Subject: AC servo motor for feed axes

We are a motor works supplying builders of machine tools. They need an AC servo motor for feed and lifting axes, with a built-in holding brake and absolute position feedback. We expect to sell 3,000 a year.

It must give 23 N m lasting and 69 N m peak, and run to 4,000 rpm from a drive on 400 V mains. Belt drives load the middle of the shaft end with 1,340 N across and push it inward with 268 N. Bearings should last 20,000 hours at 3,000 rpm under that load. With the power off it must hold 20 N m. After power-up it must know its position over at least 3,000 turns.

The machine side is fixed: 140 mm square flange, 130 j6 spigot 3.5 mm high, four 11 mm holes on a 165 mm circle, and four M8 threads on a 130 mm circle. The shaft end is 32 k6 x 58 with a DIN 6885 keyway and an M10 centre thread. The cables have a nine-pin M40 power plug, which must leave to the rear, and a twelve-pin M23 feedback plug.

Motors stand side by side at 155 mm pitch. Without plugs, allow 430 mm behind the flange face and 155 mm above the shaft axis. One fitter lifts it, so 25 kg at most. It works in coolant mist at up to 40 °C, to IP65, and nothing may blow air over it.

Works cost should stay under 900 euros. We wind motors and machine their parts. No single tool may cost more than 60,000 euros, and the winding shop has three people.

# The design

## What the axis asks of the motor

The belt load acts 29 mm ahead of the flange face. The front bearing's centre lies 22.5 mm behind that face and the rear one's 298.5 mm, a span of 276 mm.

- Front bearing: 1,340 × 327.5 / 276 = 1,590 N.
- Rear bearing: 1,340 × 51.5 / 276 = 250 N.

The other cases are 69 N m peak, 4,000 rpm (419 rad/s), and lasting torque without a fan.

## Getting 23 N m out of a 140 mm square

| Option | At the brief's limits | Result |
|---|---|---|
| Permanent-magnet rotor, direct | 150 mm stack | chosen |
| Induction rotor, direct | at about half the gap shear, a 300 mm stack; 537 mm long | over 430 mm |
| 50 mm stack of the same diameter with 3:1 gear | rotor turns at 12,000 rpm; nine times the stress in the magnets' band | adds play and an oil seal |

The stator is 124 mm across with a 74 mm bore. At 23 N m the gap shear is 23 / (2π × 0.037² × 0.15) = 18 kPa, a moderate figure for a motor without a fan.

The rotor has eight poles in five rows, 40 neodymium magnets in all. Each row is turned 3°, so the five rows divide one 15° slot pitch evenly and work against cogging. Each magnet pulls outward with 0.0175 × 0.03425 × 419² = 105 N. Eight of them put 8 × 105 / 2π = 134 N into a glass band of 30 × 0.3 mm, or 15 MPa. The running gap is 0.7 mm.

Twenty-four slots with one layer need only twelve coils, where two layers need 24. That suits three winders. Half the coils have heads bent outward, so the heads lie in two planes.

At an estimated 1.2 N m per ampere, 23 N m takes 19 A. The back voltage at 4,000 rpm is 1.2 / √3 × 419 = 290 V, which a 400 V drive can work against.

## Where the heat goes

Four 1.0 mm strands have 3.14 mm², so 19 A gives 6 A/mm². In 2.26 kg of hot copper that makes about 230 W. The grooved housing is about 0.66 m round and 0.302 m long, or 0.20 m². At 12 W/m²K and 60 K rise it sheds about 140 W, and less between neighbours at 155 mm pitch. The rest must pass through the flange into the machine, with the brake's 18 W and the iron loss, still to be worked out, on top.

The stack is therefore shrunk straight into aluminium, 0.2 mm tight, and potted with heat-conducting resin. A 100 K rise loosens the fit by 124 × 11e-6 × 100 = 0.14 mm, which leaves 0.06 mm at nominal size.

## A housing that leaves room for the mounting screws

A cast housing needs a large die and a long core. An extrusion needs only a cheap profile die, so the cost aim and the tool limit decide for 6063. The 139 mm square has relieved corners, with 12.8 mm from each mounting hole's axis to the nearest flat. A 16 mm screw head fits and can be reached from behind.

Flange and rear shield centre in 125 mm registers and are held by eight M6 each.

## Which bearing holds the shaft

| Located bearing | Effect of 60 K |
|---|---|
| Front | 220 × 12e-6 × 60 = 0.16 mm movement at the brake, against its gap of 0.3 mm |
| Rear | about 0.03 mm at the brake |

The rear 6305 locates. The front 6207 floats against a 150 N wave spring.

- Front: (25,500 / 1,590)³ = 4,125 million turns, or 22,900 h at 3,000 rpm.
- Rear: spring and push add to 418 N. The equivalent load is 0.56 × 250 + 1.9 × 418 = 934 N, and (22,500 / 934)³ gives about 77,700 h. With the shaft end up, the rotor's 7 kg adds 69 N, which leaves about 52,000 h. The smaller 6205 would last only about 17,000 h that way up, short of the 20,000 h asked.

The C45 shaft sees 17 MPa in bending at the 34.4 mm relief under the front bearing's rear edge, and about 12 MPa in torsion at the output keyway at peak.

## Brake, encoder and cables

A bought 22 N m permanent-magnet brake sits between rotor and rear bearing. Two shims set its gap. A bought optical encoder counts 4,096 turns. It sits on a taper at the shaft's end, and a spring-steel support stops its body turning.

A connector box on the side would need about 210 mm of width, against a pitch of 155 mm. It goes on top, with its socket facing the rear. Phase leads rise through a slot in the housing. The earth lead has its own screw there.

The feedback socket sits on the rear cover at 65° from the horizontal. Its axis passes 48.5 mm from the power socket's axis, so the two plugs miss each other. The encoder cable stays in the cover, away from the phases.

## Keeping coolant out

A fluoro-rubber lip seal runs on the 35 mm journal at 7.3 m/s, open side outward. O-rings close both registers and both sockets. Flat gaskets, squeezed from 1 to 0.85 mm, close the cover, box foot and lid.

## Pieces and how they are made

| Piece | Material | Process and what it asks |
|---|---|---|
| Housing | 6063-T6 | extruded, bored; one constant outline |
| Front flange, rear shield | A356 | gravity die cast, turned; drafted pockets between ribs |
| Rear cover, connector base and lid | A380 | pressure die cast; thin walls, draft, small dies |
| Shaft | C45 | turned, milled, seal track hardened, seats ground |
| Stator and rotor sheets | M400-50A | stamped; 900,000 of each a year pay for dies |
| Balance rings | stainless 303 | turned |
| Slot liners, wedges | PPSU | cut from film |
| Bearing retainer | S235 | laser cut, zinc plated |
| Torque support | spring steel 301 | laser cut, flat |
| Gaskets | FKM | die cut |
| Rating plate | 1050-H14 | laser cut, painted |

Bearings, brake, encoder, magnets, seals, sockets and screws are bought.

## Building and servicing it

1. Stack and wind the stator. Heat the housing to 150 °C, which opens it by about 0.37 mm, lower the stator to its shoulder and pot it.
2. Build the rotor. Add front bearing, brake, rear shield, rear bearing and retainer.
3. Guide the rotor in from the rear against the magnets' pull, and screw the shield down.
4. Fit wave spring, flange and shaft seal.
5. Fit the connector box, earth lead and power socket.
6. Fit the encoder, store its offset and close the cover.

Four screws free the cover for encoder service. The shaft seal comes out from the front.

## Check against the brief

| Target | Verdict |
|---|---|
| 23 N m lasting, no fan, 40 °C | to be tested; depends on the machine taking heat, over 100 W even before iron loss, which the buyer has yet to confirm |
| 69 N m peak | to be tested; shaft stress is low |
| 4,000 rpm on 400 V | 290 V back voltage by estimate; to be tested |
| Shaft load, 20,000 h | met by calculation with the shaft level, 22,900 h, or about 21,000 h if the belt pulls down and the rotor's 7 kg adds to it; met too with the shaft end up, where that weight leaves the rear bearing about 52,000 h; grease life to be tested |
| Hold 20 N m | not shown hot; 22 N m rated, but heat weakens a permanent-magnet brake, so its maker must give the torque at running temperature, or a larger one goes in |
| 3,000 turns | met, 4,096 |
| Flange, shaft end and plugs | met; the spigot's tolerance is j6, +0.014/−0.011 mm, as js6 would reach 0.0015 mm below it |
| 155 mm pitch | met, 140 mm wide |
| 430 mm behind the face | met, 387 mm over the feedback socket |
| 155 mm above the axis | met, 139.6 mm over the power socket's collar |
| 25 kg | met by estimate, 22.5 kg |
| IP65 | to be tested |
| 900 euros; 60,000 a tool | not costed; served by the extruded housing, small dies and bought units; a works costing and tool quotes are needed before release |
| Three winders | served by twelve coils; time to be tested |

Weak spots still open:

- At the loose end of its tolerances and 100 K hot, the stator's shrink fit falls to nothing, and only the resin holds it. The sheets' rim band of +0.07/−0.04 mm must be narrowed, or the stack pinned.
- At the tight end, the housing's hoop stress reaches up to 0.29 / 124 × 70,000 = 164 MPa, close to yield. This too calls for the narrower band.
- Peak current of about 65 A, allowing for saturation, exceeds the power socket's 40 A rating, so peaks must be short. The socket's maker must say how long it bears 65 A, and the buyer how long the peaks last.
- The brake holds slightly less than the motor's lasting torque, so on a lifting axis the standing load must stay within the brief's 20 N m.
- An outward pull above 150 N overcomes the spring and takes up the rear bearing's play.

design.py (build123d, millimetres) builds the pieces and their assembly, and ends with product, the parts list, where each made piece names the folder of its shop programs. Its other words: bodies: what moves as one, the first standing still; joins: how the copies of a body hold; joints: a tree, each at 0 in the pose drawn; cables: drawn only; order: each copy with the way it comes from, and how far; show: about six seconds of the product at work; stands: false if it is held, hung or bolted down; mounted: what a wall, door or bench holds; part_of: the larger machine; in_place: wound, tied or threaded where it sits; carries: the load of its use; yearly: how many are made in a year; spec: the ratings, loads, sizes and flows of such a product; drives: what moves each axis; tolerances: datums, sizes and fits that matter, by piece. Part 1 of 2:

FILE: design.py
"""AC servo motor, 140 mm flange: eight poles, 23 N m, holding brake and multiturn encoder."""

import functools
import math

from build123d import *


# The motor's frame: z runs back along the axis from the mounting face, y is up. Names that end in _Z are places along it.

# Front flange, IEC 60072 size F165
FLANGE = 140
FLANGE_T = 17
FLANGE_R = 10
FLANGE_DRAFT = 1.5
SPIGOT_D = 130
SPIGOT_H = 3.5
RECESS_D = 98
RECESS_Z = 2
HUB_FACE_D = 80  # a fine step in the recess
HUB_FACE_STEP = 0.3
MOUNT_PCD = 165
MOUNT_HOLE = 11
FACE_PCD = 130  # four spot-faced holes, tapped M8
FACE_SPOT_D = 12
FACE_THREAD_L = 10
TIE_PCD = 142  # eight M6 into each end of the housing
TIE_SPREAD = 15  # each side of a diagonal
TIE_HOLE = 6.6
TIE_SINK_D = 11
TIE_SINK = 8
BOSS_D = 84
BOSS_END_Z = 32
FLANGE_REGISTER_L = 7
FLANGE_POCKETS = 8
FLANGE_POCKET_R = (44, 56.5)
FLANGE_POCKET_Z = 9
FLANGE_RIB = 5
POCKET_DRAFT = 3

# Housing
HOUSING = 139
HOUSING_END_Z = 319
HOUSING_L = HOUSING_END_Z - FLANGE_T
ARM_W = 91
RELIEF_R = 10
EDGE_R = 1
GROOVES = 3
GROOVE_FIRST = 30.3
GROOVE_PITCH = 5.7
GROOVE_W = 3.4
GROOVE_DEPTH = 3
GROOVE_R = 0.6
REGISTER_D = 125
REGISTER_PLAY = 0.02
FRONT_BORE = 123  # ahead of the stator's shoulder
TIE_THREAD_L = 16
LEAD_SLOT_W = 17
LEAD_SLOT_Z = (271, 295)
LEAD_SLOT_R = 5.5
LEAD_GROMMET = (1, 8.5, 0.15)  # wall, length and squeeze
EARTH_Z = 264.5
PLATE_L = 74
PLATE_H = 40
PLATE_T = 0.46
PLATE_Z = 31

# O-rings on both registers, 25% squeeze
ORING_D = 122
ORING_CORD = 2
ORING_GROOVE_W = 2.8
ORING_OFFSET = 3.8  # from the end of the housing

# O-rings in a face groove under each socket, 23% squeeze
FACE_CORD = 1.5
FACE_GROOVE = (2.1, 1.15)  # width, depth
FEEDBACK_ORING_D = 19

# Stator: 24 slots, one layer, twelve coils with their heads in two planes
SHEET_T = 0.5
SHEETS = 300
STACK_L = SHEETS * SHEET_T
STACK_Z = 68
STACK_END_Z = STACK_Z + STACK_L
STATOR_D = 124
STATOR_SHRINK = 0.2  # still tight when the housing is hot
STATOR_BORE = 74
SEAT_END_Z = STACK_END_Z + 2
SLOTS = 24
SLOT_PITCH = 360 / SLOTS
TOOTH_W = 5
SLOT_MOUTH = 2.6
SLOT_TOP = 38.2  # radius behind the tooth tips
SLOT_CENTRE = 50  # radius of the round bottom's centre
SLOT_R = SLOT_CENTRE * math.sin(math.radians(SLOT_PITCH / 2)) - TOOTH_W / 2
LINER_T = 0.25
CUFF = 3  # liners and wedges stand out of the stack
WEDGE_T = 0.5
WEDGE_W = 4.9
COILS = SLOTS // 2
COIL_SPAN = 3 * SLOT_PITCH
LONG_RISE = 18
LONG_BEND = 5
SHORT_HEAD_R = (54.5, 60.5)
SHORT_HEAD_H = 19
TAIL_D = 2.4
TAIL_SPREAD = 6
TAIL_R = (52.4, 58.5)  # on long and short coils
TAIL_H = 36.5
LINK_D = 2.8
POTTING_H = 27.5
POTTING_BORE = 75
SENSOR_D = 3
SENSOR_L = 12
SENSOR_R = 58.5
SENSOR_ANGLE = 90

# Rotor: eight poles in five staggered rows
POLES = 8
ROWS = 5
ROW_L = STACK_L / ROWS
ROW_SKEW = SLOT_PITCH / ROWS
CORE_D = 65
CORE_BORE = 40
CORE_TAB = (7.9, 18)  # each sheet's key: its width, and its tip from the axis
MAGNET_T = 3.5
MAGNET_SPAN = 38
MAGNET_GAP = 0.2
GLUE = 0.04
BAND_T = 0.3
RING_D = 68
RING_T = 6

# Shaft: end to DIN 748, keyway to DIN 6885, centre hole DIN 332 DS M10
SHAFT_D = 32
SHAFT_L = 58
TIP_CHAMFER = 1.5
KEYWAY_W = 10
KEYWAY_DEPTH = 5
KEYWAY_L = 45
KEYWAY_Z = -31  # its middle
KEYWAY_ANGLE = 20
CENTRE_MOUTH = 14.9
CENTRE_NECK = 10.5
CENTRE_NECK_L = 7.5
CENTRE_THREAD_L = 22
SEAT_OVER = 0.01
CORE_PRESS = 0.05
CORE_KEYWAY = (8, 17.8, STACK_Z - 4, STACK_END_Z + 18)  # width, floor from the axis, ends; it runs out over the neck
COLLAR_D = 44
NECK_D = 35
SHAFT_END_Z = 311.5
RELIEF_W = 2  # grinding reliefs
RELIEF_DEPTH = 0.3
TAPER_D = 9.25  # encoder seat, 1:10
TAPER_L = 10
TAPER_THREAD_L = 22

# Shaft seal (bore, outside, width)
SEAL = (35, 52, 7)
SEAL_SHOULDER_D = 46

# Bearings (bore, outside, width), wave spring and circlips
FRONT_BEARING = (35, 72, 17)
FRONT_BEARING_Z = 14
REAR_BEARING = (25, 62, 17)
REAR_BEARING_Z = 290
BORE_OVER = 0.01  # on the radius; with the JS6 band it gives G6
WAVE = (71.6, 61, 0.8, 3)  # outside, inside, sheet, fitted height
CIRCLIP_25 = dict(thick=1.2, lug=4.4, back=3, groove=23.9, slot=1.3)  # DIN 471
CIRCLIP_30 = dict(thick=1.5, lug=5, back=3.5, groove=28.6, slot=1.6)

BRAKE_D = 98
BRAKE_L = 25
BRAKE_FACE_Z = 288
BRAKE_BORE = 48
BRAKE_PCD = 89
BRAKE_THREAD_L = 12
BRAKE_COIL = (29, 39, 14)  # inner and outer radius, depth
BRAKE_GAP = 0.3
ARMATURE_D = 96
ARMATURE_T = 6.2
BRAKE_SPRING_T = 0.5
HUB_L = 22
HUB_D = 44
HUB_BORE = 30
HUB_FLANGE = (84, 4)
HUB_Z = BRAKE_FACE_Z - BRAKE_L - (BRAKE_GAP + ARMATURE_T + BRAKE_SPRING_T + HUB_FLANGE[1])
SHIM = (30.1, 42, 1)  # DIN 988, one each side of the hub: picked in pairs, they set the gap
HUB_SEAT_Z = HUB_Z - SHIM[2]
HUB_CLIP_Z = HUB_Z + HUB_L + SHIM[2]
HUB_RIVETS = (70, 4, 7, 1.5)  # circle, shank, head and its height
HUB_KEY = (8, 7, 20)  # DIN 6885 A
HUB_KEY_DEPTH = 4
HUB_KEYWAY_DEPTH = 3.3

# Rear shield's plate
SHIELD_T = 6
BODY_END_Z = HOUSING_END_Z + SHIELD_T
SHIELD_DRAFT = 2

# The shield's pot and the bearing retainer
SHIELD_REGISTER_L = 10
POT_D = 114
WELL_D = 104
SHIELD_POCKETS = 4
SHIELD_POCKET_R = (38, 50.2)
SHIELD_FLOOR = 7.5
SHIELD_RIB = 9
SHIELD_SHOULDER_D = 54
SPOT_D = 8
SPOT_DEPTH = 0.5
RETAINER_D = 78
RETAINER_BORE = 54
RETAINER_T = 2.66
RETAINER_PCD = 70  # its screws go into the shield's ribs
RETAINER_Z = REAR_BEARING_Z + REAR_BEARING[2]
RETAINER_NIP = 0.2  # the ring stands proud of the shield, so the retainer clamps it
RETAINER_ROOM_D = 79

# Encoder and its torque support
ENCODER_Z = SHAFT_END_Z + 2
ENCODER_D = 56
ENCODER_L = 34
ENCODER_BASE_L = 14
ENCODER_SHAFT_D = 12
ENCODER_PCD = 40
ENCODER_SCREW_Z = ENCODER_Z + 29
ENCODER_PLUG_Z = ENCODER_Z + 24
SUPPORT_T = 0.3
SUPPORT_Z = ENCODER_Z - SUPPORT_T
SUPPORT_D = 98
SUPPORT_W = 78
SUPPORT_PCD = 88
SUPPORT_LEAF = (1.2, 34)  # width and length; each screw holds the middle of a leaf
SUPPORT_SLIT = 4.5
SUPPORT_EYE_D = 7
SUPPORT_RELIEF = (80, 1)  # in the shield, under the support's frame: diameter and depth

# Rear cover
GASKET_T = 1
GASKET_GAP = 0.85  # as the screws' torque squeezes it
COVER_Z = BODY_END_Z + GASKET_GAP
COVER_D = 130
COVER_H = 29
COVER_R = 10
COVER_WALL = 3
COVER_DRAFT = 2
COVER_PCD = 114
COVER_SINK_D = 8.4
COVER_FOOT = 3.5  # under the screw heads
PAD = 32  # for the feedback socket
PAD_H = 4
PAD_R = 31  # from the axis
PAD_ANGLE = 65
PAD_HOLE = 16
PAD_SCREWS = 25
PAD_RECESS_D = 27.5  # keeps the wall even under the pad
PAD_THREAD_L = 6
PAD_BOSS = (6.6, 2.5)  # inside, so that the threads are blind
GROMMET = (16.8, 7, 21, 1.5)  # shank, bore, head and its height

# Feedback socket, M23 x 1, angled
FEEDBACK_FLANGE = (31, 3)
FEEDBACK_NECK_D = 18
FEEDBACK_RISE = 15
FEEDBACK_REACH = 52
FEEDBACK_D = 23
FEEDBACK_PINS = 12

# Connector box: base and lid meet on a slope
BOX_W = 52
BOX_Z = 252  # its front face
BOX_Y = HOUSING / 2 + GASKET_GAP
BOX_FRONT_H = 5
BOX_H = 65.5
BOX_L = 74
BOX_SLOPE = 40
BOX_DRAFT = 0.6
BOX_WALL = 4
BOX_ROOM_DRAFT = 1.5
ROOM = (20.5, 5, 47, 66)  # at the floor: half its width, its front, its step and its back
RIB = (4, 17)
RIB_Z = 32
THROAT_TOP = 58.5
BOX_WINDOW = (7, 45)  # in the floor, from the front
FOOT_SCREWS = (26, 32)  # across and along
BARREL_D = 49.5
BARREL_Y = 44.5
BARREL_END = 96
SOCKET_THREAD = 42  # M42 x 1.5
SOCKET_THREAD_L = 12
SOCKET_CORE = 40.4
SLOPE_L = (BOX_H - BOX_FRONT_H) / math.sin(math.radians(BOX_SLOPE))
SLOPE_TOP_W = BOX_W - 2 * SLOPE_L * math.cos(math.radians(BOX_SLOPE)) * math.tan(math.radians(BOX_DRAFT))
LID_T = 8
LID_WALL = 3
LID_DRAFT = 2
HOOD_W = 37
HOOD_H = 35
HOOD_FOOT = (10.5, 87)  # along the slope
HOOD_TOP = (35.5, 52.5)
LID_SCREWS = (43, 38)  # apart, and along the slope
LID_BOSS = (7.4, 2)
LID_NOSE = 0.6  # keeps the lid flush with the base
LID_GASKET_W = 5.5
EARTH_LUG = (8, 1.6, 18, 4.2, 2.6, 7)  # palm, its thickness, length, tube, its bore, its length
SPRING_WASHER = (4.1, 7.6, 0.9)  # DIN 127 B, pressed flat

# Power socket, M40 x 1.5, nine pins
COLLAR_L = 8
SHELL_D = 40
SHELL_BORE = 35
SHELL_L = 11
PIN_D = 3
PIN_PCD = 22
PIN_Z = (-16, 12)

# Screws to ISO 4762: head diameter, key, pitch, tap drill, clearance hole
SCREWS = {3: (5.5, 2.5, 0.5, 2.5, 3.4), 4: (7, 3, 0.7, 3.3, 4.5), 5: (8.5, 4, 0.8, 4.2, 5.5), 6: (10, 5, 1, 5, 6.6), 8: (13, 6, 1.25, 6.8, 9), 10: (16, 8, 1.5, 8.5, 11)}
M3_THREAD_L = 9
M4_THREAD_L = 9
LID_THREAD_L = 10.5
CAST_R = 0.8  # inside corners of the die castings
DRILL_POINT = 118
ON_BASE = (Align.CENTER, Align.CENTER, Align.MIN)


def tan(degrees):
    return math.tan(math.radians(degrees))


def polar(radius, degrees):
    return radius * math.cos(math.radians(degrees)), radius * math.sin(math.radians(degrees))


def circle_of(pcd, count, start=0):
    return [polar(pcd / 2, start + 360 * k / count) for k in range(count)]


TIE_HOLES = [polar(TIE_PCD / 2, 45 + 90 * k + side * TIE_SPREAD) for k in range(4) for side in (-1, 1)]
MOUNT_HOLES = circle_of(MOUNT_PCD, 4, 45)
FACE_HOLES = circle_of(FACE_PCD, 4, 45)
BRAKE_HOLES = circle_of(BRAKE_PCD, 4, 45)
RETAINER_HOLES = circle_of(RETAINER_PCD, 4)
COVER_HOLES = circle_of(COVER_PCD, 4, 45)
SUPPORT_HOLES = circle_of(SUPPORT_PCD, 2)
ENCODER_HOLES = circle_of(ENCODER_PCD, 2, 90)
FOOT_HOLES = [(i * FOOT_SCREWS[0] / 2, BOX_W / 2 + j * FOOT_SCREWS[1] / 2) for j in (-1, 1) for i in (-1, 1)]  # x, and z from the box's front
LID_HOLES = [(i * LID_SCREWS[0] / 2, LID_SCREWS[1]) for i in (-1, 1)]
PAD_HOLES = [(i * PAD_SCREWS / 2, j * PAD_SCREWS / 2) for j in (-1, 1) for i in (-1, 1)]
PINS = [(0, 0), *circle_of(PIN_PCD, 8, 22.5)]
PAD_PLACE = Rot(0, 0, PAD_ANGLE) * Pos(PAD_R, 0, COVER_H + PAD_H)
# The base's sloping face: x across, y up the slope, z out of the box.
SLOPE = Plane(origin=(0, BOX_FRONT_H, 0), x_dir=(-1, 0, 0), z_dir=(0, *polar(1, -BOX_SLOPE)))


def section(points):
    """A half section, as (radius, z), to revolve about z."""
    with BuildSketch(Plane.XZ) as half:
        with BuildLine():
            Polyline(*points, close=True)
        make_face()
    return half.sketch


def drill_depth(size, thread):
    """The tap drill's full diameter runs three pitches past the thread."""
    return thread + 3 * SCREWS[size][2]


def tapped_hole(size, thread):
    """A blind tapped hole, from z = 0 into +z."""
    core, depth = SCREWS[size][3] / 2, drill_depth(size, thread)
    with BuildPart() as hole:
        revolve(section([(0, 0), (size / 2, 0), (size / 2, thread), (core, thread), (core, depth), (0, depth + core / tan(DRILL_POINT / 2))]), Axis.Z)
    return hole.part


def facing_front(points, z):
    return [Location((x, y, z), (180, 0, 0)) for x, y in points]


def cast_pockets(count, radii, rib, top, floor, corner):
    """Drafted pockets between radial ribs, from z = top down to the floor."""
    with BuildPart() as pockets:
        with BuildSketch(Plane.XY.offset(top)) as plan:
            Circle(radii[1])
            Circle(radii[0], mode=Mode.SUBTRACT)
            with PolarLocations(sum(radii) / 2, count):
                Rectangle(radii[1], rib, mode=Mode.SUBTRACT)
            fillet(plan.vertices(), corner)
        extrude(amount=floor - top, taper=POCKET_DRAFT)
        fillet(pockets.edges().group_by(Axis.Z)[0], corner / 2)
    return pockets.part


def flange_block(front, back):
    """The flange's cast rim between two faces."""
    grow = -front * tan(FLANGE_DRAFT)
    with BuildPart() as block:
        with BuildSketch(Plane.XY.offset(front)):
            RectangleRounded(FLANGE + 2 * grow, FLANGE + 2 * grow, FLANGE_R + grow)
        extrude(amount=back - front, taper=FLANGE_DRAFT)
    return block.part


def flange_pockets():
    return cast_pockets(FLANGE_POCKETS, FLANGE_POCKET_R, FLANGE_RIB, FLANGE_T + FLANGE_REGISTER_L, FLANGE_POCKET_Z, 4)


def make_front_flange():
    register, register_end = (REGISTER_D - REGISTER_PLAY) / 2, FLANGE_T + FLANGE_REGISTER_L
    groove = FLANGE_T + ORING_OFFSET - ORING_GROOVE_W / 2
    bearing, seal, spring_z = FRONT_BEARING[1] / 2 + BORE_OVER, SEAL[1] / 2, FRONT_BEARING_Z - WAVE[3]
    hub_face, seal_end = RECESS_Z + HUB_FACE_STEP, RECESS_Z + HUB_FACE_STEP + SEAL[2]
    with BuildPart() as flange:
        add(flange_block(0, FLANGE_T))
        # Spigot
        revolve(section([(0, 0), (SPIGOT_D / 2, 0), (SPIGOT_D / 2, 0.6 - SPIGOT_H), (SPIGOT_D / 2 - 0.6, -SPIGOT_H), (0, -SPIGOT_H)]), Axis.Z)
        # Register with its O-ring groove, and the bearing boss
        revolve(section([(0, FLANGE_T), (register, FLANGE_T), (register, groove), (ORING_D / 2, groove), (ORING_D / 2, groove + ORING_GROOVE_W),
                         (register, groove + ORING_GROOVE_W), (register, register_end - 0.5), (register - 0.5, register_end), (BOSS_D / 2, register_end),
                         (BOSS_D / 2, BOSS_END_Z - 0.5), (BOSS_D / 2 - 0.5, BOSS_END_Z), (0, BOSS_END_Z)]), Axis.Z)
        add(flange_pockets(), mode=Mode.SUBTRACT)
        # Recess, seal bore and bearing bore
        revolve(section([(0, -SPIGOT_H), (RECESS_D / 2 + 0.8, -SPIGOT_H), (RECESS_D / 2, 0.8 - SPIGOT_H), (RECESS_D / 2, RECESS_Z),
                         (HUB_FACE_D / 2 + HUB_FACE_STEP, RECESS_Z), (HUB_FACE_D / 2, hub_face), (seal + 0.3, hub_face), (seal, hub_face + 0.8), (seal, seal_end),
                         (SEAL_SHOULDER_D / 2, seal_end), (SEAL_SHOULDER_D / 2, spring_z), (bearing, spring_z), (bearing, BOSS_END_Z - 0.8),
                         (bearing + 0.8, BOSS_END_Z), (0, BOSS_END_Z)]), Axis.Z, mode=Mode.SUBTRACT)
        with Locations(*MOUNT_HOLES):
            Cylinder(MOUNT_HOLE / 2, FLANGE_T, align=ON_BASE, mode=Mode.SUBTRACT)
        with Locations(*facing_front(TIE_HOLES, 0)):
            CounterBoreHole(TIE_HOLE / 2, TIE_SINK_D / 2, TIE_SINK, FLANGE_T)
        with Locations(*facing_front(FACE_HOLES, 0)):
            Cylinder(FACE_SPOT_D / 2, SPIGOT_H, align=ON_BASE, mode=Mode.SUBTRACT)
        hole = tapped_hole(8, FACE_THREAD_L)
        with Locations(*FACE_HOLES):
            add(hole, mode=Mode.SUBTRACT)
    return flange.part


def body_outline(grow=0):
    """The square with relieved corners that housing and rear shield share."""
    with BuildSketch() as outline:
        Rectangle(HOUSING + 2 * grow, ARM_W + 2 * grow)
        Rectangle(ARM_W + 2 * grow, HOUSING + 2 * grow)
        corners = outline.vertices().sort_by_distance((0, 0, 0))
        fillet(corners[:4], RELIEF_R - grow)
    return outline.sketch


def housing_profile():
    """The extrusion's outside."""
    with BuildSketch() as profile:
        add(body_outline())
        with PolarLocations(HOUSING / 2, 4):
            with Locations(*[(0, side * (GROOVE_FIRST + k * GROOVE_PITCH)) for side in (-1, 1) for k in range(GROOVES)]):
                Rectangle(2 * GROOVE_DEPTH, GROOVE_W, mode=Mode.SUBTRACT)
        fillet([v for v in profile.vertices() if max(abs(v.X), abs(v.Y)) >= HOUSING / 2 - GROOVE_DEPTH - 0.01], GROOVE_R)
    return profile.sketch


def make_housing():
    register, seat, front = REGISTER_D / 2, STATOR_D / 2, FRONT_BORE / 2
    shoulder, seat_end, register_end = STACK_Z - FLANGE_T, SEAT_END_Z - FLANGE_T, FLANGE_REGISTER_L + 1
    top = Plane(origin=(0, HOUSING / 2, -FLANGE_T), x_dir=(1, 0, 0), z_dir=(0, -1, 0))
    with BuildPart() as housing:
        extrude(housing_profile(), amount=HOUSING_L)
        # Registers with lead-ins for the O-rings, and the stator's seat against a shoulder
        revolve(section([(0, 0), (register + 0.6, 0), (register, 1.5), (register, register_end), (front, register_end), (front, shoulder - (seat - front)),
                         (seat, shoulder), (seat, seat_end), (register, seat_end + 1.5), (register, HOUSING_L - 1.5), (register + 0.6, HOUSING_L),
                         (0, HOUSING_L)]), Axis.Z, mode=Mode.SUBTRACT)
        hole = tapped_hole(6, TIE_THREAD_L)
        with Locations(*TIE_HOLES, *facing_front(TIE_HOLES, HOUSING_L)):
            add(hole, mode=Mode.SUBTRACT)
        # Under the connector box: the leads' slot, four M4 for the foot and one for the earth
        with BuildSketch(top):
            with Locations((0, sum(LEAD_SLOT_Z) / 2)):
                RectangleRounded(LEAD_SLOT_W, LEAD_SLOT_Z[1] - LEAD_SLOT_Z[0], LEAD_SLOT_R)
            with Locations((0, EARTH_Z), *[(x, BOX_Z + z) for x, z in FOOT_HOLES]):
                Circle(2)
        extrude(amount=15, mode=Mode.SUBTRACT)
    return housing.part


def make_lead_grommet():
    """It lines the leads' slot, from z = 0 on the housing's top face down."""
    wall, length, squeeze = LEAD_GROMMET
    along = LEAD_SLOT_Z[1] - LEAD_SLOT_Z[0]
    with BuildPart() as grommet:
        with BuildSketch():
            RectangleRounded(LEAD_SLOT_W + 2 * squeeze, along + 2 * squeeze, LEAD_SLOT_R + squeeze)
            RectangleRounded(LEAD_SLOT_W - 2 * wall, along - 2 * wall, LEAD_SLOT_R - wall, mode=Mode.SUBTRACT)
        extrude(amount=-length)
        fillet(grommet.edges().group_by(Axis.Z)[0], 0.4)
    return grommet.part


def make_rating_plate():
    with BuildPart() as plate:
        with BuildSketch():
            RectangleRounded(PLATE_L, PLATE_H, 1.5)
        extrude(amount=PLATE_T)
    return plate.part


def flank(radius, inset=0):
    """Half the slot's width at a distance from the axis."""
    return radius * tan(SLOT_PITCH / 2) - (TOOTH_W / 2 + inset) / math.cos(math.radians(SLOT_PITCH / 2))


def slot_shape(top, inset=0):
    """A slot along +x, between parallel-sided teeth, from top to its round bottom."""
    dx, dy = polar(SLOT_R - inset, 90 + SLOT_PITCH / 2)
    with BuildSketch() as slot:
        with BuildLine():
            Polyline((SLOT_CENTRE + dx, dy), (top, flank(top, inset)), (top, -flank(top, inset)), (SLOT_CENTRE + dx, -dy))
            ThreePointArc((SLOT_CENTRE + dx, -dy), (SLOT_CENTRE + SLOT_R - inset, 0), (SLOT_CENTRE + dx, dy))
        make_face()
    return slot.sketch


def make_stator_lamination():
    slot = slot_shape(SLOT_TOP)
    with BuildPart() as sheet:
        with BuildSketch():
            Circle((STATOR_D + STATOR_SHRINK) / 2)
            Circle(STATOR_BORE / 2, mode=Mode.SUBTRACT)
            with PolarLocations(0, SLOTS, SLOT_PITCH / 2):
                add(slot, mode=Mode.SUBTRACT)
            with PolarLocations(SLOT_TOP, SLOTS, SLOT_PITCH / 2):
                Rectangle(4, SLOT_MOUTH, mode=Mode.SUBTRACT)
        extrude(amount=SHEET_T)
    return sheet.part


def make_slot_liner():
    outside, inside = slot_shape(SLOT_TOP + WEDGE_T), slot_shape(SLOT_TOP + WEDGE_T, LINER_T)
    with BuildPart() as liner:
        with BuildSketch():
            add(outside)
            add(inside, mode=Mode.SUBTRACT)
        extrude(amount=STACK_L / 2 + CUFF, both=True)
    return liner.part


def make_slot_wedge():
    with BuildPart() as wedge:
        with BuildSketch():
            Rectangle(STACK_L + 2 * CUFF, WEDGE_W)
        extrude(amount=WEDGE_T)
    return wedge.part


def coil_side(z):
    """The bundle's section in its slot."""
    return (Pos(0, 0, z) * slot_shape(SLOT_TOP + WEDGE_T, LINER_T)).face()


def whole_coil(quarter, tail_r, tail_from):
    """A coil about +x from one quarter, with its two tails at the rear."""
    with BuildPart() as coil:
        add(quarter, rotation=(0, 0, -COIL_SPAN / 2))
        split(bisect_by=Plane.XZ, keep=Keep.TOP)
        mirror(about=Plane.XZ)
        mirror(about=Plane.XY)
        with BuildSketch(Plane.XY.offset(STACK_L / 2 + tail_from)):
            with Locations(polar(tail_r, -TAIL_SPREAD), polar(tail_r, TAIL_SPREAD)):
                Circle(TAIL_D / 2)
        extrude(amount=TAIL_H - tail_from)
    return coil.part


@functools.cache
def make_long_coil():
    """Its heads run straight out, over those of the short coils."""
    rise = STACK_L / 2 + LONG_RISE
    bend = Axis((0, LONG_BEND, rise), (-1, 0, 0))
    with BuildPart() as quarter:
        extrude(coil_side(0), amount=rise, dir=(0, 0, 1))
        revolve(coil_side(rise), bend, 90)
        revolve(coil_side(rise).rotate(bend, 90), Axis.Z, COIL_SPAN / 2)
    return whole_coil(quarter.part, TAIL_R[0], LONG_RISE + LONG_BEND)


@functools.cache
def make_short_coil():
    """Its heads are bent outward, over the yoke."""
    rise, (inner, outer) = STACK_L / 2 + CUFF + 0.5, SHORT_HEAD_R
    bend = Axis((SLOT_CENTRE + SLOT_R + 0.1, 0, rise), (0, 1, 0))
    with BuildPart() as quarter:
        extrude(coil_side(0), amount=rise, dir=(0, 0, 1))
        revolve(coil_side(rise), bend, 90)
        extrude(coil_side(rise).rotate(bend, 90), amount=(outer - inner) / 2, dir=(1, 0, 0))
        with BuildSketch(Plane.XZ.rotated((0, 0, -4.5))):
            with Locations(((inner + outer) / 2, (rise - 0.3 + STACK_L / 2 + SHORT_HEAD_H + 0.2) / 2)):
                RectangleRounded(outer - inner, SHORT_HEAD_H - CUFF, 2)
        revolve(axis=Axis.Z, revolution_arc=COIL_SPAN)
    return whole_coil(quarter.part, TAIL_R[1], SHORT_HEAD_H - 4)


def make_thermistor():
    with BuildPart() as sensor:
        Cylinder(SENSOR_D / 2, SENSOR_L, align=ON_BASE)
        fillet(sensor.edges().sort_by(Axis.Z)[-1], 0.5)
    return sensor.part


def potting(end, outline):
    """Resin cast round the coil heads at one end of the stack (end: -1 front, 1 rear), about the stack's middle."""
    slot, long_coil, short_coil = slot_shape(SLOT_TOP), make_long_coil(), make_short_coil()
    with BuildPart() as resin:
        revolve(section([(r, end * (STACK_L / 2 + h)) for r, h in [(POTTING_BORE / 2, 0), *outline, (POTTING_BORE / 2, POTTING_H)]]), Axis.Z)
        with BuildSketch(Plane.XY.offset(end * STACK_L / 2)):
            with PolarLocations(0, SLOTS, SLOT_PITCH / 2):
                add(slot)
        extrude(amount=end * CUFF, mode=Mode.SUBTRACT)
        with PolarLocations(0, COILS // 2):
            add(long_coil, mode=Mode.SUBTRACT)
        with PolarLocations(0, COILS // 2, 360 / COILS):
            add(short_coil, mode=Mode.SUBTRACT)
        if end > 0:
            with Locations((*polar(SENSOR_R, SENSOR_ANGLE), STACK_L / 2 + SHORT_HEAD_H + 0.2)):
                Cylinder(SENSOR_D / 2, SENSOR_L, align=ON_BASE, mode=Mode.SUBTRACT)
    return resin.part


def make_front_potting():
    return potting(-1, [(STATOR_D / 2, 0), (FRONT_BORE / 2, (STATOR_D - FRONT_BORE) / 2), (FRONT_BORE / 2, POTTING_H)])


def make_rear_potting():
    seat = SEAT_END_Z - STACK_END_Z
    return potting(1, [(STATOR_D / 2, 0), (STATOR_D / 2, seat), (REGISTER_D / 2, seat + 1.5), (REGISTER_D / 2, POTTING_H)])


def shaft_outline(over=0):
    """The shaft's outside as (radius, z), from its tip; over is stock on the ground seats."""
    end, journal, hub, rear = ((d + SEAT_OVER) / 2 + over for d in (SHAFT_D, FRONT_BEARING[0], HUB_BORE, REAR_BEARING[0]))
    core, collar_z, core_z, core_end = (CORE_BORE + CORE_PRESS) / 2 + over, FRONT_BEARING_Z + FRONT_BEARING[2], STACK_Z - RING_T, STACK_END_Z + RING_T
    return [(SHAFT_D / 2 - TIP_CHAMFER, -SHAFT_L), (end, TIP_CHAMFER - SHAFT_L + over), (end, 0), (FRONT_BEARING[0] / 2 - 0.7, 0), (journal, 2 + 2.9 * over), (journal, collar_z),
            (COLLAR_D / 2 - 0.5, collar_z), (COLLAR_D / 2, collar_z + 0.5), (COLLAR_D / 2, core_z - 0.5), (COLLAR_D / 2 - 0.5, core_z), (core, core_z), (core, core_end + 0.5 - 2.2 * over),
            (NECK_D / 2, core_end + 6), (NECK_D / 2, HUB_SEAT_Z - 0.5), (NECK_D / 2 - 0.5, HUB_SEAT_Z), (hub, HUB_SEAT_Z), (hub, REAR_BEARING_Z - 0.5 - over), (HUB_BORE / 2 - 0.5, REAR_BEARING_Z),
            (rear, REAR_BEARING_Z), (rear, SHAFT_END_Z - 0.8 - over), (REAR_BEARING[0] / 2 - 0.8, SHAFT_END_Z)]


# Grooves in the shaft as (z, width, diameter): grinding reliefs and circlip grooves
SHAFT_GROOVES = [(FRONT_BEARING_Z + FRONT_BEARING[2] - RELIEF_W, RELIEF_W, FRONT_BEARING[0] - 2 * RELIEF_DEPTH), (STACK_Z - RING_T, RELIEF_W, CORE_BORE - 2 * RELIEF_DEPTH),
                 (HUB_SEAT_Z, RELIEF_W, HUB_BORE - 2 * RELIEF_DEPTH), (REAR_BEARING_Z, RELIEF_W, REAR_BEARING[0] - 2 * RELIEF_DEPTH),
                 (HUB_CLIP_Z, CIRCLIP_30["slot"], CIRCLIP_30["groove"]), (RETAINER_Z, CIRCLIP_25["slot"], CIRCLIP_25["groove"])]
HUB_KEY_Z = HUB_Z + HUB_L / 2
# Keyways as (middle, length, width, floor from the axis)
KEYWAYS = [(KEYWAY_Z, KEYWAY_L, KEYWAY_W, SHAFT_D / 2 - KEYWAY_DEPTH),  # for the load
           (sum(CORE_KEYWAY[2:]) / 2, CORE_KEYWAY[3] - CORE_KEYWAY[2], *CORE_KEYWAY[:2]),  # for the rotor sheets
           (HUB_KEY_Z, HUB_KEY[2], HUB_KEY[0], HUB_BORE / 2 - HUB_KEY_DEPTH)]  # for the brake's hub
CENTRE_CONE_L = (CENTRE_MOUTH - CENTRE_NECK) / 2 / tan(30)
TAPER_END_D = TAPER_D - (TAPER_L + 1) / 10


def make_shaft():
    with BuildPart() as shaft:
        revolve(section([(0, -SHAFT_L), *shaft_outline(), (0, SHAFT_END_Z)]), Axis.Z)
        for z, width, diameter in SHAFT_GROOVES:
            revolve(section([(diameter / 2, z), (COLLAR_D, z), (COLLAR_D, z + width), (diameter / 2, z + width)]), Axis.Z, mode=Mode.SUBTRACT)
        # Tapped centre hole
        revolve(section([(0, -SHAFT_L), (CENTRE_MOUTH / 2, -SHAFT_L), (CENTRE_NECK / 2, CENTRE_CONE_L - SHAFT_L), (CENTRE_NECK / 2, CENTRE_NECK_L - SHAFT_L),
                         (0, CENTRE_NECK_L - SHAFT_L)]), Axis.Z, mode=Mode.SUBTRACT)
        add(Pos(0, 0, -SHAFT_L) * tapped_hole(10, CENTRE_THREAD_L), mode=Mode.SUBTRACT)
        # The encoder's taper and M5 thread
        revolve(section([(0, SHAFT_END_Z), (TAPER_D / 2, SHAFT_END_Z), (TAPER_END_D / 2, SHAFT_END_Z - TAPER_L - 1), (0, SHAFT_END_Z - TAPER_L - 1)]), Axis.Z, mode=Mode.SUBTRACT)
        add(Location((0, 0, SHAFT_END_Z), (180, 0, 0)) * tapped_hole(5, TAPER_THREAD_L), mode=Mode.SUBTRACT)
        for z, length, width, floor in KEYWAYS:
            with BuildSketch(Plane(origin=(0, floor, z), x_dir=(0, 0, 1), z_dir=(0, 1, 0))):
                SlotOverall(length, width)
            extrude(amount=10, mode=Mode.SUBTRACT)
    return shaft.part


def make_rotor_lamination():
    with BuildPart() as sheet:
        with BuildSketch():
            Circle(CORE_D / 2)
            Circle(CORE_BORE / 2, mode=Mode.SUBTRACT)
            with Locations((0, CORE_TAB[1])):
                RectangleRounded(CORE_TAB[0], 4, 0.3, align=(Align.CENTER, Align.MIN))
        extrude(amount=SHEET_T)
    return sheet.part


def make_balance_ring():
    with BuildPart() as ring:
        Cylinder(RING_D / 2, RING_T, align=ON_BASE)
        Hole(CORE_BORE / 2)
        chamfer(ring.edges().filter_by(GeomType.CIRCLE), 0.5)
    return ring.part


def make_magnet():
    inner, outer = CORE_D / 2 + GLUE, CORE_D / 2 + MAGNET_T
    with BuildPart() as magnet:
        revolve(section([(inner, MAGNET_GAP / 2), (outer, MAGNET_GAP / 2), (outer, ROW_L - MAGNET_GAP / 2), (inner, ROW_L - MAGNET_GAP / 2)]), Axis.Z, MAGNET_SPAN)
    return magnet.part


def make_rotor_band():
    with BuildPart() as band:
        with BuildSketch():
            Circle(CORE_D / 2 + MAGNET_T + BAND_T)
            Circle(CORE_D / 2 + MAGNET_T, mode=Mode.SUBTRACT)
        extrude(amount=STACK_L)
    return band.part


def make_bearing_ring(size, inner):
    """A shielded ball bearing's inner ring with its raceway, or its outer ring with the shields and the balls as one ring"""
    bore, outside, width = size
    land, rim, ball = bore / 2 + 0.16 * (outside - bore), outside / 2 - 0.16 * (outside - bore), 0.15 * (outside - bore)
    if inner:
        points = [(bore / 2 + 0.3, 0), (land, 0), (land, width), (bore / 2 + 0.3, width), (bore / 2, width - 0.3), (bore / 2, 0.3)]
    else:
        points = [(land + 0.3, 0.4), (rim, 0.4), (rim, 0), (outside / 2 - 0.3, 0), (outside / 2, 0.3), (outside / 2, width - 0.3), (outside / 2 - 0.3, width),
                  (rim, width), (rim, width - 0.4), (land + 0.3, width - 0.4)]
    with BuildPart() as ring:
        revolve(section(points), Axis.Z)
        with Locations((0, 0, width / 2)):
            Torus((bore + outside) / 4, ball + 0.02 * inner, mode=Mode.SUBTRACT if inner else Mode.ADD)
    return ring.part


def make_wave_spring():
    outside, inside, sheet, high = WAVE
    wave = (high - sheet) / 2
    rims = [Edge.make_spline([(*polar(d / 2, a), wave + wave * math.cos(math.radians(3 * a))) for a in range(0, 360, 10)], periodic=True) for d in (inside, outside)]
    with BuildPart() as spring:
        extrude(Face.make_surface_from_curves(*rims), amount=sheet, dir=(0, 0, 1))
    return spring.part


def make_shaft_seal():
    """Its closed back lies on z = 0; the open side with the garter spring is at +z."""
    r, h, w = SEAL[0] / 2, (SEAL[1] - SEAL[0]) / 2, SEAL[2]
    ring = [(0.93, 0), (1, 0.1), (1, 0.9), (0.93, 1), (0.76, 1), (0.72, 0.95), (0.72, 0.28)]
    lip = [(0.3, 0.28), (0.25, 0.42), (0.3, 0.56), (0.3, 0.76), (0.36, 0.8), (0.36, 0.88), (0.3, 0.95), (0.23, 0.95), (0, 0.72), (0.205, 0.28), (0.22, 0)]
    with BuildPart() as seal:
        with BuildSketch(Plane.XZ):
            with BuildLine():
                Polyline(*[(r + a * h, b * w) for a, b in ring], *[(r + a * w, b * w) for a, b in lip], close=True)
            make_face()
            with Locations((r + 0.34 * w, 0.66 * w)):
                Circle(0.07 * w)
        revolve(axis=Axis.Z)
    return seal.part


def make_o_ring(bore, cord):
    with BuildPart() as ring:
        Torus((bore + cord) / 2, cord / 2)
    return ring.part


def face_groove(bore):
    """An O-ring's groove in the face z = 0, as a half section."""
    r, (width, depth) = bore / 2, FACE_GROOVE
    return section([(r, 0), (r + width, 0), (r + width, depth), (r, depth)])


def make_circlip(thick, lug, back, groove, **_):
    inner, gap, wide, hole = groove / 2, 4.2, 4, 2
    across = (gap + wide) / 2
    with BuildPart() as ring:
        with BuildSketch() as flat:
            with Locations((0, 0.2 * back)):
                Circle(inner + 0.8 * back)
            with Locations((-across, -0.6 * inner), (across, -0.6 * inner)):
                Rectangle(wide, inner + lug, align=(Align.CENTER, Align.MAX))
            Circle(inner + lug, mode=Mode.INTERSECT)
            Circle(inner, mode=Mode.SUBTRACT)
            Rectangle(gap, inner + 2 * lug, align=(Align.CENTER, Align.MAX), mode=Mode.SUBTRACT)
            fillet(flat.vertices(), 0.15 * back)
            down = math.sqrt((inner + lug - hole) ** 2 - across**2)
            with Locations((-across, -down), (across, -down)):
                Circle(hole / 2, mode=Mode.SUBTRACT)
        extrude(amount=thick)
    return ring.part


def make_shim():
    bore, outside, thick = SHIM
    with BuildPart() as shim:
        Cylinder(outside / 2, thick, align=ON_BASE)
        Hole(bore / 2)
    return shim.part


def make_hub_key():
    width, high, length = HUB_KEY
    with BuildPart() as key:
        with BuildSketch():
            SlotOverall(length, width)
        extrude(amount=high)
        chamfer(key.faces().sort_by(Axis.Z)[0].edges() + key.faces().sort_by(Axis.Z)[-1].edges(), 0.3)
    return key.part


def make_brake_body():
    """Poles and magnet; the pole faces lie on z = 0."""
    inner, outer, depth = BRAKE_COIL
    with BuildPart() as body:
        revolve(section([(BRAKE_BORE / 2, 0), (inner, 0), (inner, depth), (outer, depth), (outer, 0), (BRAKE_D / 2 - 0.5, 0), (BRAKE_D / 2, 0.5),
                         (BRAKE_D / 2, BRAKE_L), (BRAKE_BORE / 2, BRAKE_L)]), Axis.Z)
        hole = tapped_hole(4, BRAKE_THREAD_L)
        with Locations(*facing_front(BRAKE_HOLES, BRAKE_L)):
            add(hole, mode=Mode.SUBTRACT)
    return body.part


def make_brake_coil():
    inner, outer, depth = BRAKE_COIL
    with BuildPart() as coil:
        revolve(section([(inner, 1), (outer, 1), (outer, depth), (inner, depth)]), Axis.Z)
    return coil.part


def make_brake_armature():
    """With the flat spring that carries it, and the spring's three rivets in the hub."""
    pcd, shank, head, high = HUB_RIVETS
    with BuildPart() as armature:
        revolve(section([(BRAKE_BORE / 2, BRAKE_SPRING_T), (BRAKE_BORE / 2 + 6, BRAKE_SPRING_T), (BRAKE_BORE / 2 + 6, 0), (HUB_FLANGE[0] / 2 - 2, 0),
                         (HUB_FLANGE[0] / 2 - 2, BRAKE_SPRING_T), (ARMATURE_D / 2, BRAKE_SPRING_T), (ARMATURE_D / 2, BRAKE_SPRING_T + ARMATURE_T),
                         (BRAKE_BORE / 2, BRAKE_SPRING_T + ARMATURE_T)]), Axis.Z)
        with Locations(*[(x, y, -HUB_FLANGE[1]) for x, y in circle_of(pcd, 3)]):
            Cylinder(shank / 2, HUB_FLANGE[1], align=ON_BASE)
            Cylinder(head / 2, high, align=(Align.CENTER, Align.CENTER, Align.MAX))
    return armature.part


def make_brake_hub():
    with BuildPart() as hub:
        revolve(section([(HUB_BORE / 2 + 0.01, 0), (HUB_FLANGE[0] / 2, 0), (HUB_FLANGE[0] / 2, HUB_FLANGE[1]), (HUB_D / 2, HUB_FLANGE[1]), (HUB_D / 2, HUB_L),
                         (HUB_BORE / 2 + 0.01, HUB_L)]), Axis.Z)
        Box(HUB_KEY[0], HUB_BORE / 2 + HUB_KEYWAY_DEPTH, HUB_L, align=(Align.CENTER, Align.MIN, Align.MIN), mode=Mode.SUBTRACT)
        with PolarLocations(HUB_RIVETS[0] / 2, 3):
            Hole(HUB_RIVETS[1] / 2)
    return hub.part


def shield_plate(front, back):
    """The shield's cast rim between two faces; z = 0 lies on the housing."""
    with BuildPart() as plate:
        with BuildSketch(Plane.XY.offset(back)) as plan:
            add(body_outline((back - SHIELD_T) * tan(SHIELD_DRAFT)))
            fillet([v for v in plan.vertices() if max(abs(v.X), abs(v.Y)) > HOUSING / 2 - 1], EDGE_R + (back - SHIELD_T) * tan(SHIELD_DRAFT))
        extrude(amount=front - back, taper=SHIELD_DRAFT)
    return plate.part


def shield_pockets():
    return cast_pockets(SHIELD_POCKETS, SHIELD_POCKET_R, SHIELD_RIB, SUPPORT_Z - HOUSING_END_Z, BRAKE_FACE_Z + SHIELD_FLOOR - HOUSING_END_Z, 3)


def make_rear_shield():
    register, bearing = (REGISTER_D - REGISTER_PLAY) / 2, REAR_BEARING[1] / 2 + BORE_OVER
    face, shoulder, hub, step = (z - HOUSING_END_Z for z in (BRAKE_FACE_Z, REAR_BEARING_Z, RETAINER_Z - RETAINER_NIP, SUPPORT_Z))
    groove, relief, relief_z = ORING_GROOVE_W / 2 - ORING_OFFSET, SUPPORT_RELIEF[0] / 2, step - SUPPORT_RELIEF[1]
    with BuildPart() as shield:
        add(shield_plate(0, SHIELD_T))
        # Register with its O-ring groove, and the pot that carries the brake
        revolve(section([(0, 0), (register, 0), (register, groove), (ORING_D / 2, groove), (ORING_D / 2, groove - ORING_GROOVE_W), (register, groove - ORING_GROOVE_W),
                         (register, 0.5 - SHIELD_REGISTER_L), (register - 0.5, -SHIELD_REGISTER_L), (POT_D / 2, -SHIELD_REGISTER_L), (POT_D / 2, face + 1),
                         (POT_D / 2 - 1, face), (0, face)]), Axis.Z)
        # The encoder's well, the support's relief, the retainer's room and the bearing's bore
        revolve(section([(0, SHIELD_T), (WELL_D / 2 + 0.5, SHIELD_T), (WELL_D / 2, SHIELD_T - 0.5), (WELL_D / 2, step), (relief, step), (relief, relief_z),
                         (RETAINER_ROOM_D / 2, relief_z), (RETAINER_ROOM_D / 2, hub),
                         (bearing + 0.6, hub), (bearing, hub - 0.6), (bearing, shoulder), (SHIELD_SHOULDER_D / 2, shoulder), (SHIELD_SHOULDER_D / 2, face), (0, face)]),
                Axis.Z, mode=Mode.SUBTRACT)
        add(shield_pockets(), mode=Mode.SUBTRACT)
        with Locations(*TIE_HOLES):
            Cylinder(TIE_HOLE / 2, SHIELD_T, align=ON_BASE, mode=Mode.SUBTRACT)
        with Locations(*[(x, y, face + SHIELD_FLOOR + 3) for x, y in BRAKE_HOLES]):
            CounterBoreHole(SCREWS[4][4] / 2, SPOT_D / 2, SPOT_DEPTH + 3, SHIELD_FLOOR + 3)
        m3, m4 = tapped_hole(3, M3_THREAD_L), tapped_hole(4, M4_THREAD_L)
        with Locations(*facing_front(RETAINER_HOLES, hub), *facing_front(SUPPORT_HOLES, step)):
            add(m3, mode=Mode.SUBTRACT)
        with Locations(*facing_front(COVER_HOLES, SHIELD_T)):
            add(m4, mode=Mode.SUBTRACT)
    return shield.part


def make_bearing_retainer():
    with BuildPart() as retainer:
        with BuildSketch():
            Circle(RETAINER_D / 2)
            Circle(RETAINER_BORE / 2, mode=Mode.SUBTRACT)
            with Locations(*RETAINER_HOLES):
                Circle(SCREWS[3][4] / 2, mode=Mode.SUBTRACT)
        extrude(amount=RETAINER_T)
    return retainer.part


def support_plan():
    """A frame that hangs on the shield by two leaves along y, and holds the encoder by two along x."""
    (leaf, length), eyes = SUPPORT_LEAF, [*SUPPORT_HOLES, *ENCODER_HOLES]
    with BuildSketch() as plan:
        Circle(SUPPORT_D / 2)
        Rectangle(SUPPORT_PCD + leaf, SUPPORT_W, mode=Mode.INTERSECT)
        RectangleRounded(length, ENCODER_PCD - leaf, SUPPORT_SLIT / 2, mode=Mode.SUBTRACT)
        with PolarLocations((SUPPORT_PCD - leaf - SUPPORT_SLIT) / 2, 2):
            SlotOverall(length, SUPPORT_SLIT, rotation=90, mode=Mode.SUBTRACT)
        with PolarLocations((ENCODER_PCD + leaf + SUPPORT_SLIT) / 2, 2, 90):
            SlotOverall(length, SUPPORT_SLIT, rotation=90, mode=Mode.SUBTRACT)
        with Locations(*eyes):
            Circle(SUPPORT_EYE_D / 2)
        fillet([v for v in plan.vertices() if any(math.dist((v.X, v.Y), eye) < SUPPORT_EYE_D for eye in eyes)], 1)
        with Locations(*eyes):
            Circle(SCREWS[3][4] / 2, mode=Mode.SUBTRACT)
    return plan.sketch


def make_torque_support():
    """Stiff against turning, soft along the shaft and across it."""
    with BuildPart() as support:
        extrude(support_plan(), amount=SUPPORT_T)
    return support.part


def make_encoder_base():
    """With its two bearings and the light source; the front face lies on z = 0."""
    with BuildPart() as base:
        revolve(section([(ENCODER_SHAFT_D / 2 + 0.03, 0), (ENCODER_D / 2, 0), (ENCODER_D / 2, ENCODER_BASE_L - 3), (ENCODER_D / 2 - 1, ENCODER_BASE_L - 3),
                         (ENCODER_D / 2 - 1, ENCODER_BASE_L + 3), (ENCODER_D / 2 - 4, ENCODER_BASE_L + 3), (ENCODER_D / 2 - 4, ENCODER_BASE_L),
                         (ENCODER_SHAFT_D / 2 + 0.03, ENCODER_BASE_L)]), Axis.Z)
        hole = tapped_hole(3, M3_THREAD_L)
        with Locations(*ENCODER_HOLES):
            add(hole, mode=Mode.SUBTRACT)
    return base.part


def make_encoder_shaft():
    """Hollow, with its taper and the code disc."""
    mouth, end, r, bore = SHAFT_END_Z - ENCODER_Z, ENCODER_SCREW_Z - ENCODER_Z, ENCODER_SHAFT_D / 2, SCREWS[5][4] / 2
    taper = TAPER_D / 2
    with BuildPart() as shaft:
        revolve(section([(bore, mouth - TAPER_L), (taper - TAPER_L / 20, mouth - TAPER_L), (taper, mouth), (taper, mouth + 1), (r + 2, mouth + 1), (r + 2, -0.05),
                         (r, -0.05), (r, ENCODER_BASE_L + 0.05), (r + 2, ENCODER_BASE_L + 0.05), (r + 2, ENCODER_BASE_L + 1), (ENCODER_D / 2 - 6, ENCODER_BASE_L + 1),
                         (ENCODER_D / 2 - 6, ENCODER_BASE_L + 2), (r, ENCODER_BASE_L + 2), (r, end), (bore, end)]), Axis.Z)
    return shaft.part


def make_encoder_board():
    """Detector board, with the gear stage that counts the turns on its back."""
    with BuildPart() as board:
        with BuildSketch():
            Circle(ENCODER_D / 2 - 1.5)
            Circle(ENCODER_SHAFT_D / 2 + 1, mode=Mode.SUBTRACT)
        extrude(amount=1.6)
        with BuildSketch(Plane.XY.offset(1.6)):
            with PolarLocations(16, 3, 30):
                Circle(8)
        extrude(amount=8)
    return board.part


def make_encoder_cap():
    r, front = ENCODER_D / 2, ENCODER_BASE_L - 3
    with BuildPart() as cap:
        revolve(section([(r, front), (r, ENCODER_L - 1), (r - 1, ENCODER_L), (ENCODER_SHAFT_D / 2 + 1, ENCODER_L), (ENCODER_SHAFT_D / 2 + 1, ENCODER_L - 1),
                         (r - 1, ENCODER_L - 1), (r - 1, front)]), Axis.Z)
        # The keyed plug
        with Locations(Rot(0, 0, PAD_ANGLE - 180) * Pos(r - 0.5, 0, ENCODER_PLUG_Z - ENCODER_Z)):
            Box(8, 10, 7, align=(Align.MIN, Align.CENTER, Align.CENTER))
    return cap.part


def cover_outside():
    """The cover as one solid, from its rim on z = 0."""
    with BuildPart() as outside:
        Cone(COVER_D / 2, COVER_D / 2 - COVER_H * tan(COVER_DRAFT), COVER_H, align=ON_BASE)
        fillet(outside.edges().sort_by(Axis.Z)[-1], COVER_R)
        with BuildSketch(Plane(PAD_PLACE).offset(-PAD_H)):
            RectangleRounded(PAD + 0.4, PAD + 0.4, 3)
        extrude(amount=PAD_H, taper=4)
        fillet(outside.faces().filter_by(Plane.XY).sort_by(Axis.Z)[1].inner_wires()[0].edges(), CAST_R)
    return outside.part


def cover_bosses(radius, reach):
    """Lobes round the cover's four screws, joined to the wall."""
    with BuildSketch() as lobes:
        with PolarLocations(COVER_PCD / 2 + reach / 2, 4, 45):
            SlotCenterToCenter(reach, 2 * radius)
    return lobes.sketch


def cover_room():
    """What the core forms."""
    with BuildPart() as room:
        with BuildSketch() as plan:
            Circle(COVER_D / 2 - COVER_WALL)
            add(cover_bosses(COVER_SINK_D / 2 + 2, 20), mode=Mode.SUBTRACT)
            fillet([v for v in plan.vertices() if math.hypot(v.X, v.Y) > COVER_D / 2 - COVER_WALL - 0.01 and abs(v.Y) > 1], 3)
        extrude(amount=COVER_H - COVER_WALL, taper=COVER_DRAFT)
        with BuildPart(mode=Mode.INTERSECT) as dome:
            Cone(COVER_D / 2 - COVER_WALL + 0.2, COVER_D / 2 - COVER_WALL + 0.2 - (COVER_H - COVER_WALL) * tan(COVER_DRAFT), COVER_H - COVER_WALL, align=ON_BASE)
            fillet(dome.edges().sort_by(Axis.Z)[-1], COVER_R - COVER_WALL + 0.2)
        # Bosses for the socket's screws, the recess under its pad, and the encoder cable's hole
        with Locations(PAD_PLACE):
            with Locations(*facing_front(PAD_HOLES, -PAD_H - COVER_WALL)):
                Cone(PAD_BOSS[0] / 2, PAD_BOSS[0] / 2 - 0.3, PAD_BOSS[1], align=ON_BASE, mode=Mode.SUBTRACT)
            with Locations((0, 0, -PAD_H - COVER_WALL)):
                Cone(PAD_RECESS_D / 2, PAD_RECESS_D / 2 - 0.4, PAD_H, align=ON_BASE)
        fillet(room.edges().sort_by(Axis.Z)[-1], CAST_R)
        with Locations(PAD_PLACE):
            Cone(PAD_HOLE / 2 + 0.3, PAD_HOLE / 2, COVER_WALL, align=(Align.CENTER, Align.CENTER, Align.MAX))
    return room.part


def cover_sinks():
    deep = COVER_H - COVER_FOOT + 1
    with BuildPart() as sinks:
        with Locations(*[(x, y, COVER_FOOT) for x, y in COVER_HOLES]):
            Cone(COVER_SINK_D / 2, COVER_SINK_D / 2 + deep * tan(COVER_DRAFT), deep, align=ON_BASE)
        fillet(sinks.edges().group_by(Axis.Z)[0], 0.6)
    return sinks.part


def make_rear_cover():
    with BuildPart() as cover:
        add(cover_outside())
        add(cover_room(), mode=Mode.SUBTRACT)
        add(cover_sinks(), mode=Mode.SUBTRACT)
        with Locations(*COVER_HOLES):
            Cylinder(SCREWS[4][4] / 2, COVER_FOOT, align=ON_BASE, mode=Mode.SUBTRACT)
        hole = tapped_hole(3, PAD_THREAD_L)
        with Locations(PAD_PLACE):
            with Locations(*facing_front(PAD_HOLES, 0)):
                add(hole, mode=Mode.SUBTRACT)
    return cover.part


def cover_gasket_plan():
    with BuildSketch() as plan:
        Circle(COVER_D / 2)
        Circle(WELL_D / 2 + 0.5, mode=Mode.SUBTRACT)
        with Locations(*COVER_HOLES):
            Circle(SCREWS[4][4] / 2, mode=Mode.SUBTRACT)
    return plan.sketch

def make_cover_gasket():
    with BuildPart() as gasket:
        extrude(cover_gasket_plan(), amount=GASKET_T)
    return gasket.part


def make_grommet():
    """Its head bears on z = 0."""
    shank, bore, head, high = GROMMET
    length = COVER_WALL
    with BuildPart() as grommet:
        revolve(section([(bore / 2, -high), (head / 2, -high), (head / 2, 0), (shank / 2, 0), (shank / 2 - 0.1, length - 0.6), (PAD_HOLE / 2, length), (bore / 2, length)]), Axis.Z)
        fillet(grommet.edges().group_by(Axis.Z)[0], 0.6)
    return grommet.part


def make_feedback_socket():
    """Its flange lies on z = 0, and its mouth looks along +x."""
    side, thick = FEEDBACK_FLANGE
    neck, head = FEEDBACK_NECK_D / 2, FEEDBACK_D / 2
    with BuildPart() as socket:
        with BuildSketch():
            RectangleRounded(side, side, 3)
            with Locations(*PAD_HOLES):
                Circle(SCREWS[3][4] / 2, mode=Mode.SUBTRACT)
        extrude(amount=thick)
        Cylinder(neck + 1, FEEDBACK_RISE + neck + 1, align=ON_BASE)
        fillet(socket.edges().sort_by(Axis.Z)[-1], neck - 1)
        with BuildSketch(Plane.XY.offset(FEEDBACK_RISE)):
            with BuildLine():
                Polyline((0, 0), (0, neck), (side / 2 + 4, neck), (side / 2 + 7, head - 1), (FEEDBACK_REACH - 19, head - 1), (FEEDBACK_REACH - 19, head + 1.5),
                         (FEEDBACK_REACH - 12, head + 1.5), (FEEDBACK_REACH - 12, head), (FEEDBACK_REACH - 0.6, head), (FEEDBACK_REACH, head - 0.6),
                         (FEEDBACK_REACH, head - 1.5), (FEEDBACK_REACH - 18, head - 1.5), (FEEDBACK_REACH - 18, 0), close=True)
            make_face()
        revolve(axis=Axis((0, 0, FEEDBACK_RISE), (1, 0, 0)))
        Cylinder(PAD_HOLE / 2 - 1, FEEDBACK_RISE, align=ON_BASE, mode=Mode.SUBTRACT)
        revolve(face_groove(FEEDBACK_ORING_D), Axis.Z, mode=Mode.SUBTRACT)
    return socket.part


def make_feedback_insert():
    with BuildPart() as insert:
        Cylinder(FEEDBACK_D / 2 - 1.5, 8, align=ON_BASE)
        with BuildSketch(Plane.XY.offset(8)):
            with Locations(*circle_of(13, FEEDBACK_PINS - 3), *circle_of(5, 3)):
                Circle(0.5)
        extrude(amount=7)
    return insert.part


def base_outside(foot=0, nose=0):
    """The connector base as one solid: its foot lies on y = 0, its front on z = 0. foot and nose are stock."""
    lean = BOX_L * tan(BOX_DRAFT)
    top = (BOX_H - BOX_FRONT_H) / tan(BOX_SLOPE)
    with BuildPart() as outside:
        with BuildSketch(Plane.ZY.offset(-BOX_W)):
            with BuildLine():
                Polyline((0, -2 * foot), (BOX_W, -foot), (BOX_W, BARREL_Y), (BOX_L, BARREL_Y + lean / 2), (BOX_L, BOX_H - 0.05), (top, BOX_H), (0, BOX_FRONT_H), close=True)
            make_face()
        extrude(amount=2 * BOX_W)
        with BuildSketch(Plane.XZ.offset(BOX_W)):
            with BuildLine():
                Polyline((-BOX_W / 2, 0), (BOX_W / 2, 0), (BOX_W / 2 - lean, BOX_L), (lean - BOX_W / 2, BOX_L), close=True)
            make_face()
        extrude(amount=-3 * BOX_W, mode=Mode.INTERSECT)
        with Locations((0, BARREL_Y, BOX_W - 1)):
            length = BARREL_END + nose - BOX_W + 1
            Cone(BARREL_D / 2, BARREL_D / 2 - length * tan(BOX_DRAFT), length, align=ON_BASE)
        split(bisect_by=SLOPE, keep=Keep.BOTTOM)
    return outside.part


def base_room(high=BOX_H + 5):
    """What the slide forms: a room open upward, with a rib each side for the lid's screws and a step under the barrel."""
    half, front, step, back = ROOM
    with BuildPart() as room:
        for y in (BOX_WALL, high):
            grow = (y - BOX_WALL) * tan(BOX_ROOM_DRAFT)
            with BuildSketch(Plane.XZ.offset(-y)) as plan:
                with Locations((0, (front + back) / 2)):
                    Rectangle(2 * (half + grow), back - front + 2 * grow)
                with Locations((-half - grow, RIB_Z), (half + grow, RIB_Z)):
                    Rectangle(2 * RIB[0], RIB[1] - 2 * grow, mode=Mode.SUBTRACT)
                fillet(plan.vertices(), 1.5)
        loft(ruled=True)
        with BuildSketch(Plane.ZY.offset(-BOX_W)):
            with BuildLine():
                Polyline((step, 0), (BOX_L, 0), (BOX_L, BARREL_Y + BOX_WALL), (step + (BARREL_Y + BOX_WALL) * tan(BOX_ROOM_DRAFT), BARREL_Y + BOX_WALL), close=True)
            make_face()
        extrude(amount=2 * BOX_W, mode=Mode.SUBTRACT)
        fillet(room.edges().group_by(Axis.Y)[0], CAST_R)
    return room.part


def barrel_core(end=BARREL_END):
    """What the barrel's core forms; a flat on top leaves a rim for the lid."""
    start, mouth = ROOM[2] - 3, SOCKET_CORE / 2 - 0.5
    radius = lambda z: mouth - (BARREL_END - z) * tan(BOX_ROOM_DRAFT)
    with BuildPart() as core:
        with Locations((0, BARREL_Y, start)):
            Cone(radius(start), radius(end), end - start, align=ON_BASE)
        with BuildSketch(Plane.ZY.offset(-BOX_W)):
            with BuildLine():
                Polyline((start, THROAT_TOP - 1), (BOX_L + 3, THROAT_TOP), (BOX_L + 3, BOX_H + 5), (start, BOX_H + 5), close=True)
            make_face()
        extrude(amount=2 * BOX_W, mode=Mode.SUBTRACT)
    return core.part


def make_connector_base():
    with BuildPart() as base:
        add(base_outside())
        add(base_room(), mode=Mode.SUBTRACT)
        add(barrel_core(), mode=Mode.SUBTRACT)
        # The socket's thread
        with Locations((0, BARREL_Y, BARREL_END)):
            Cylinder(SOCKET_CORE / 2, SOCKET_THREAD_L + 4, align=(Align.CENTER, Align.CENTER, Align.MAX), mode=Mode.SUBTRACT)
            Cylinder(SOCKET_THREAD / 2, SOCKET_THREAD_L, align=(Align.CENTER, Align.CENTER, Align.MAX), mode=Mode.SUBTRACT)
        # Window and screw holes in the floor
        with BuildSketch(Plane.XZ):
            add(foot_openings())
        extrude(amount=-BOX_WALL, mode=Mode.SUBTRACT)
        hole = tapped_hole(4, LID_THREAD_L)
        with Locations(SLOPE):
            with Locations(*facing_front(LID_HOLES, 0)):
                add(hole, mode=Mode.SUBTRACT)
    return base.part


def foot_openings():
    with BuildSketch() as openings:
        with Locations((0, sum(BOX_WINDOW) / 2)):
            RectangleRounded(LEAD_SLOT_W, BOX_WINDOW[1] - BOX_WINDOW[0], LEAD_SLOT_R)
        with Locations(*FOOT_HOLES):
            Circle(SCREWS[4][4] / 2)
    return openings.sketch


def foot_gasket_plan():
    with BuildSketch() as plan:
        with Locations((0, BOX_W / 2)):
            RectangleRounded(BOX_W - 1, BOX_W - 1, 1)
        add(foot_openings(), mode=Mode.SUBTRACT)
    return plan.sketch
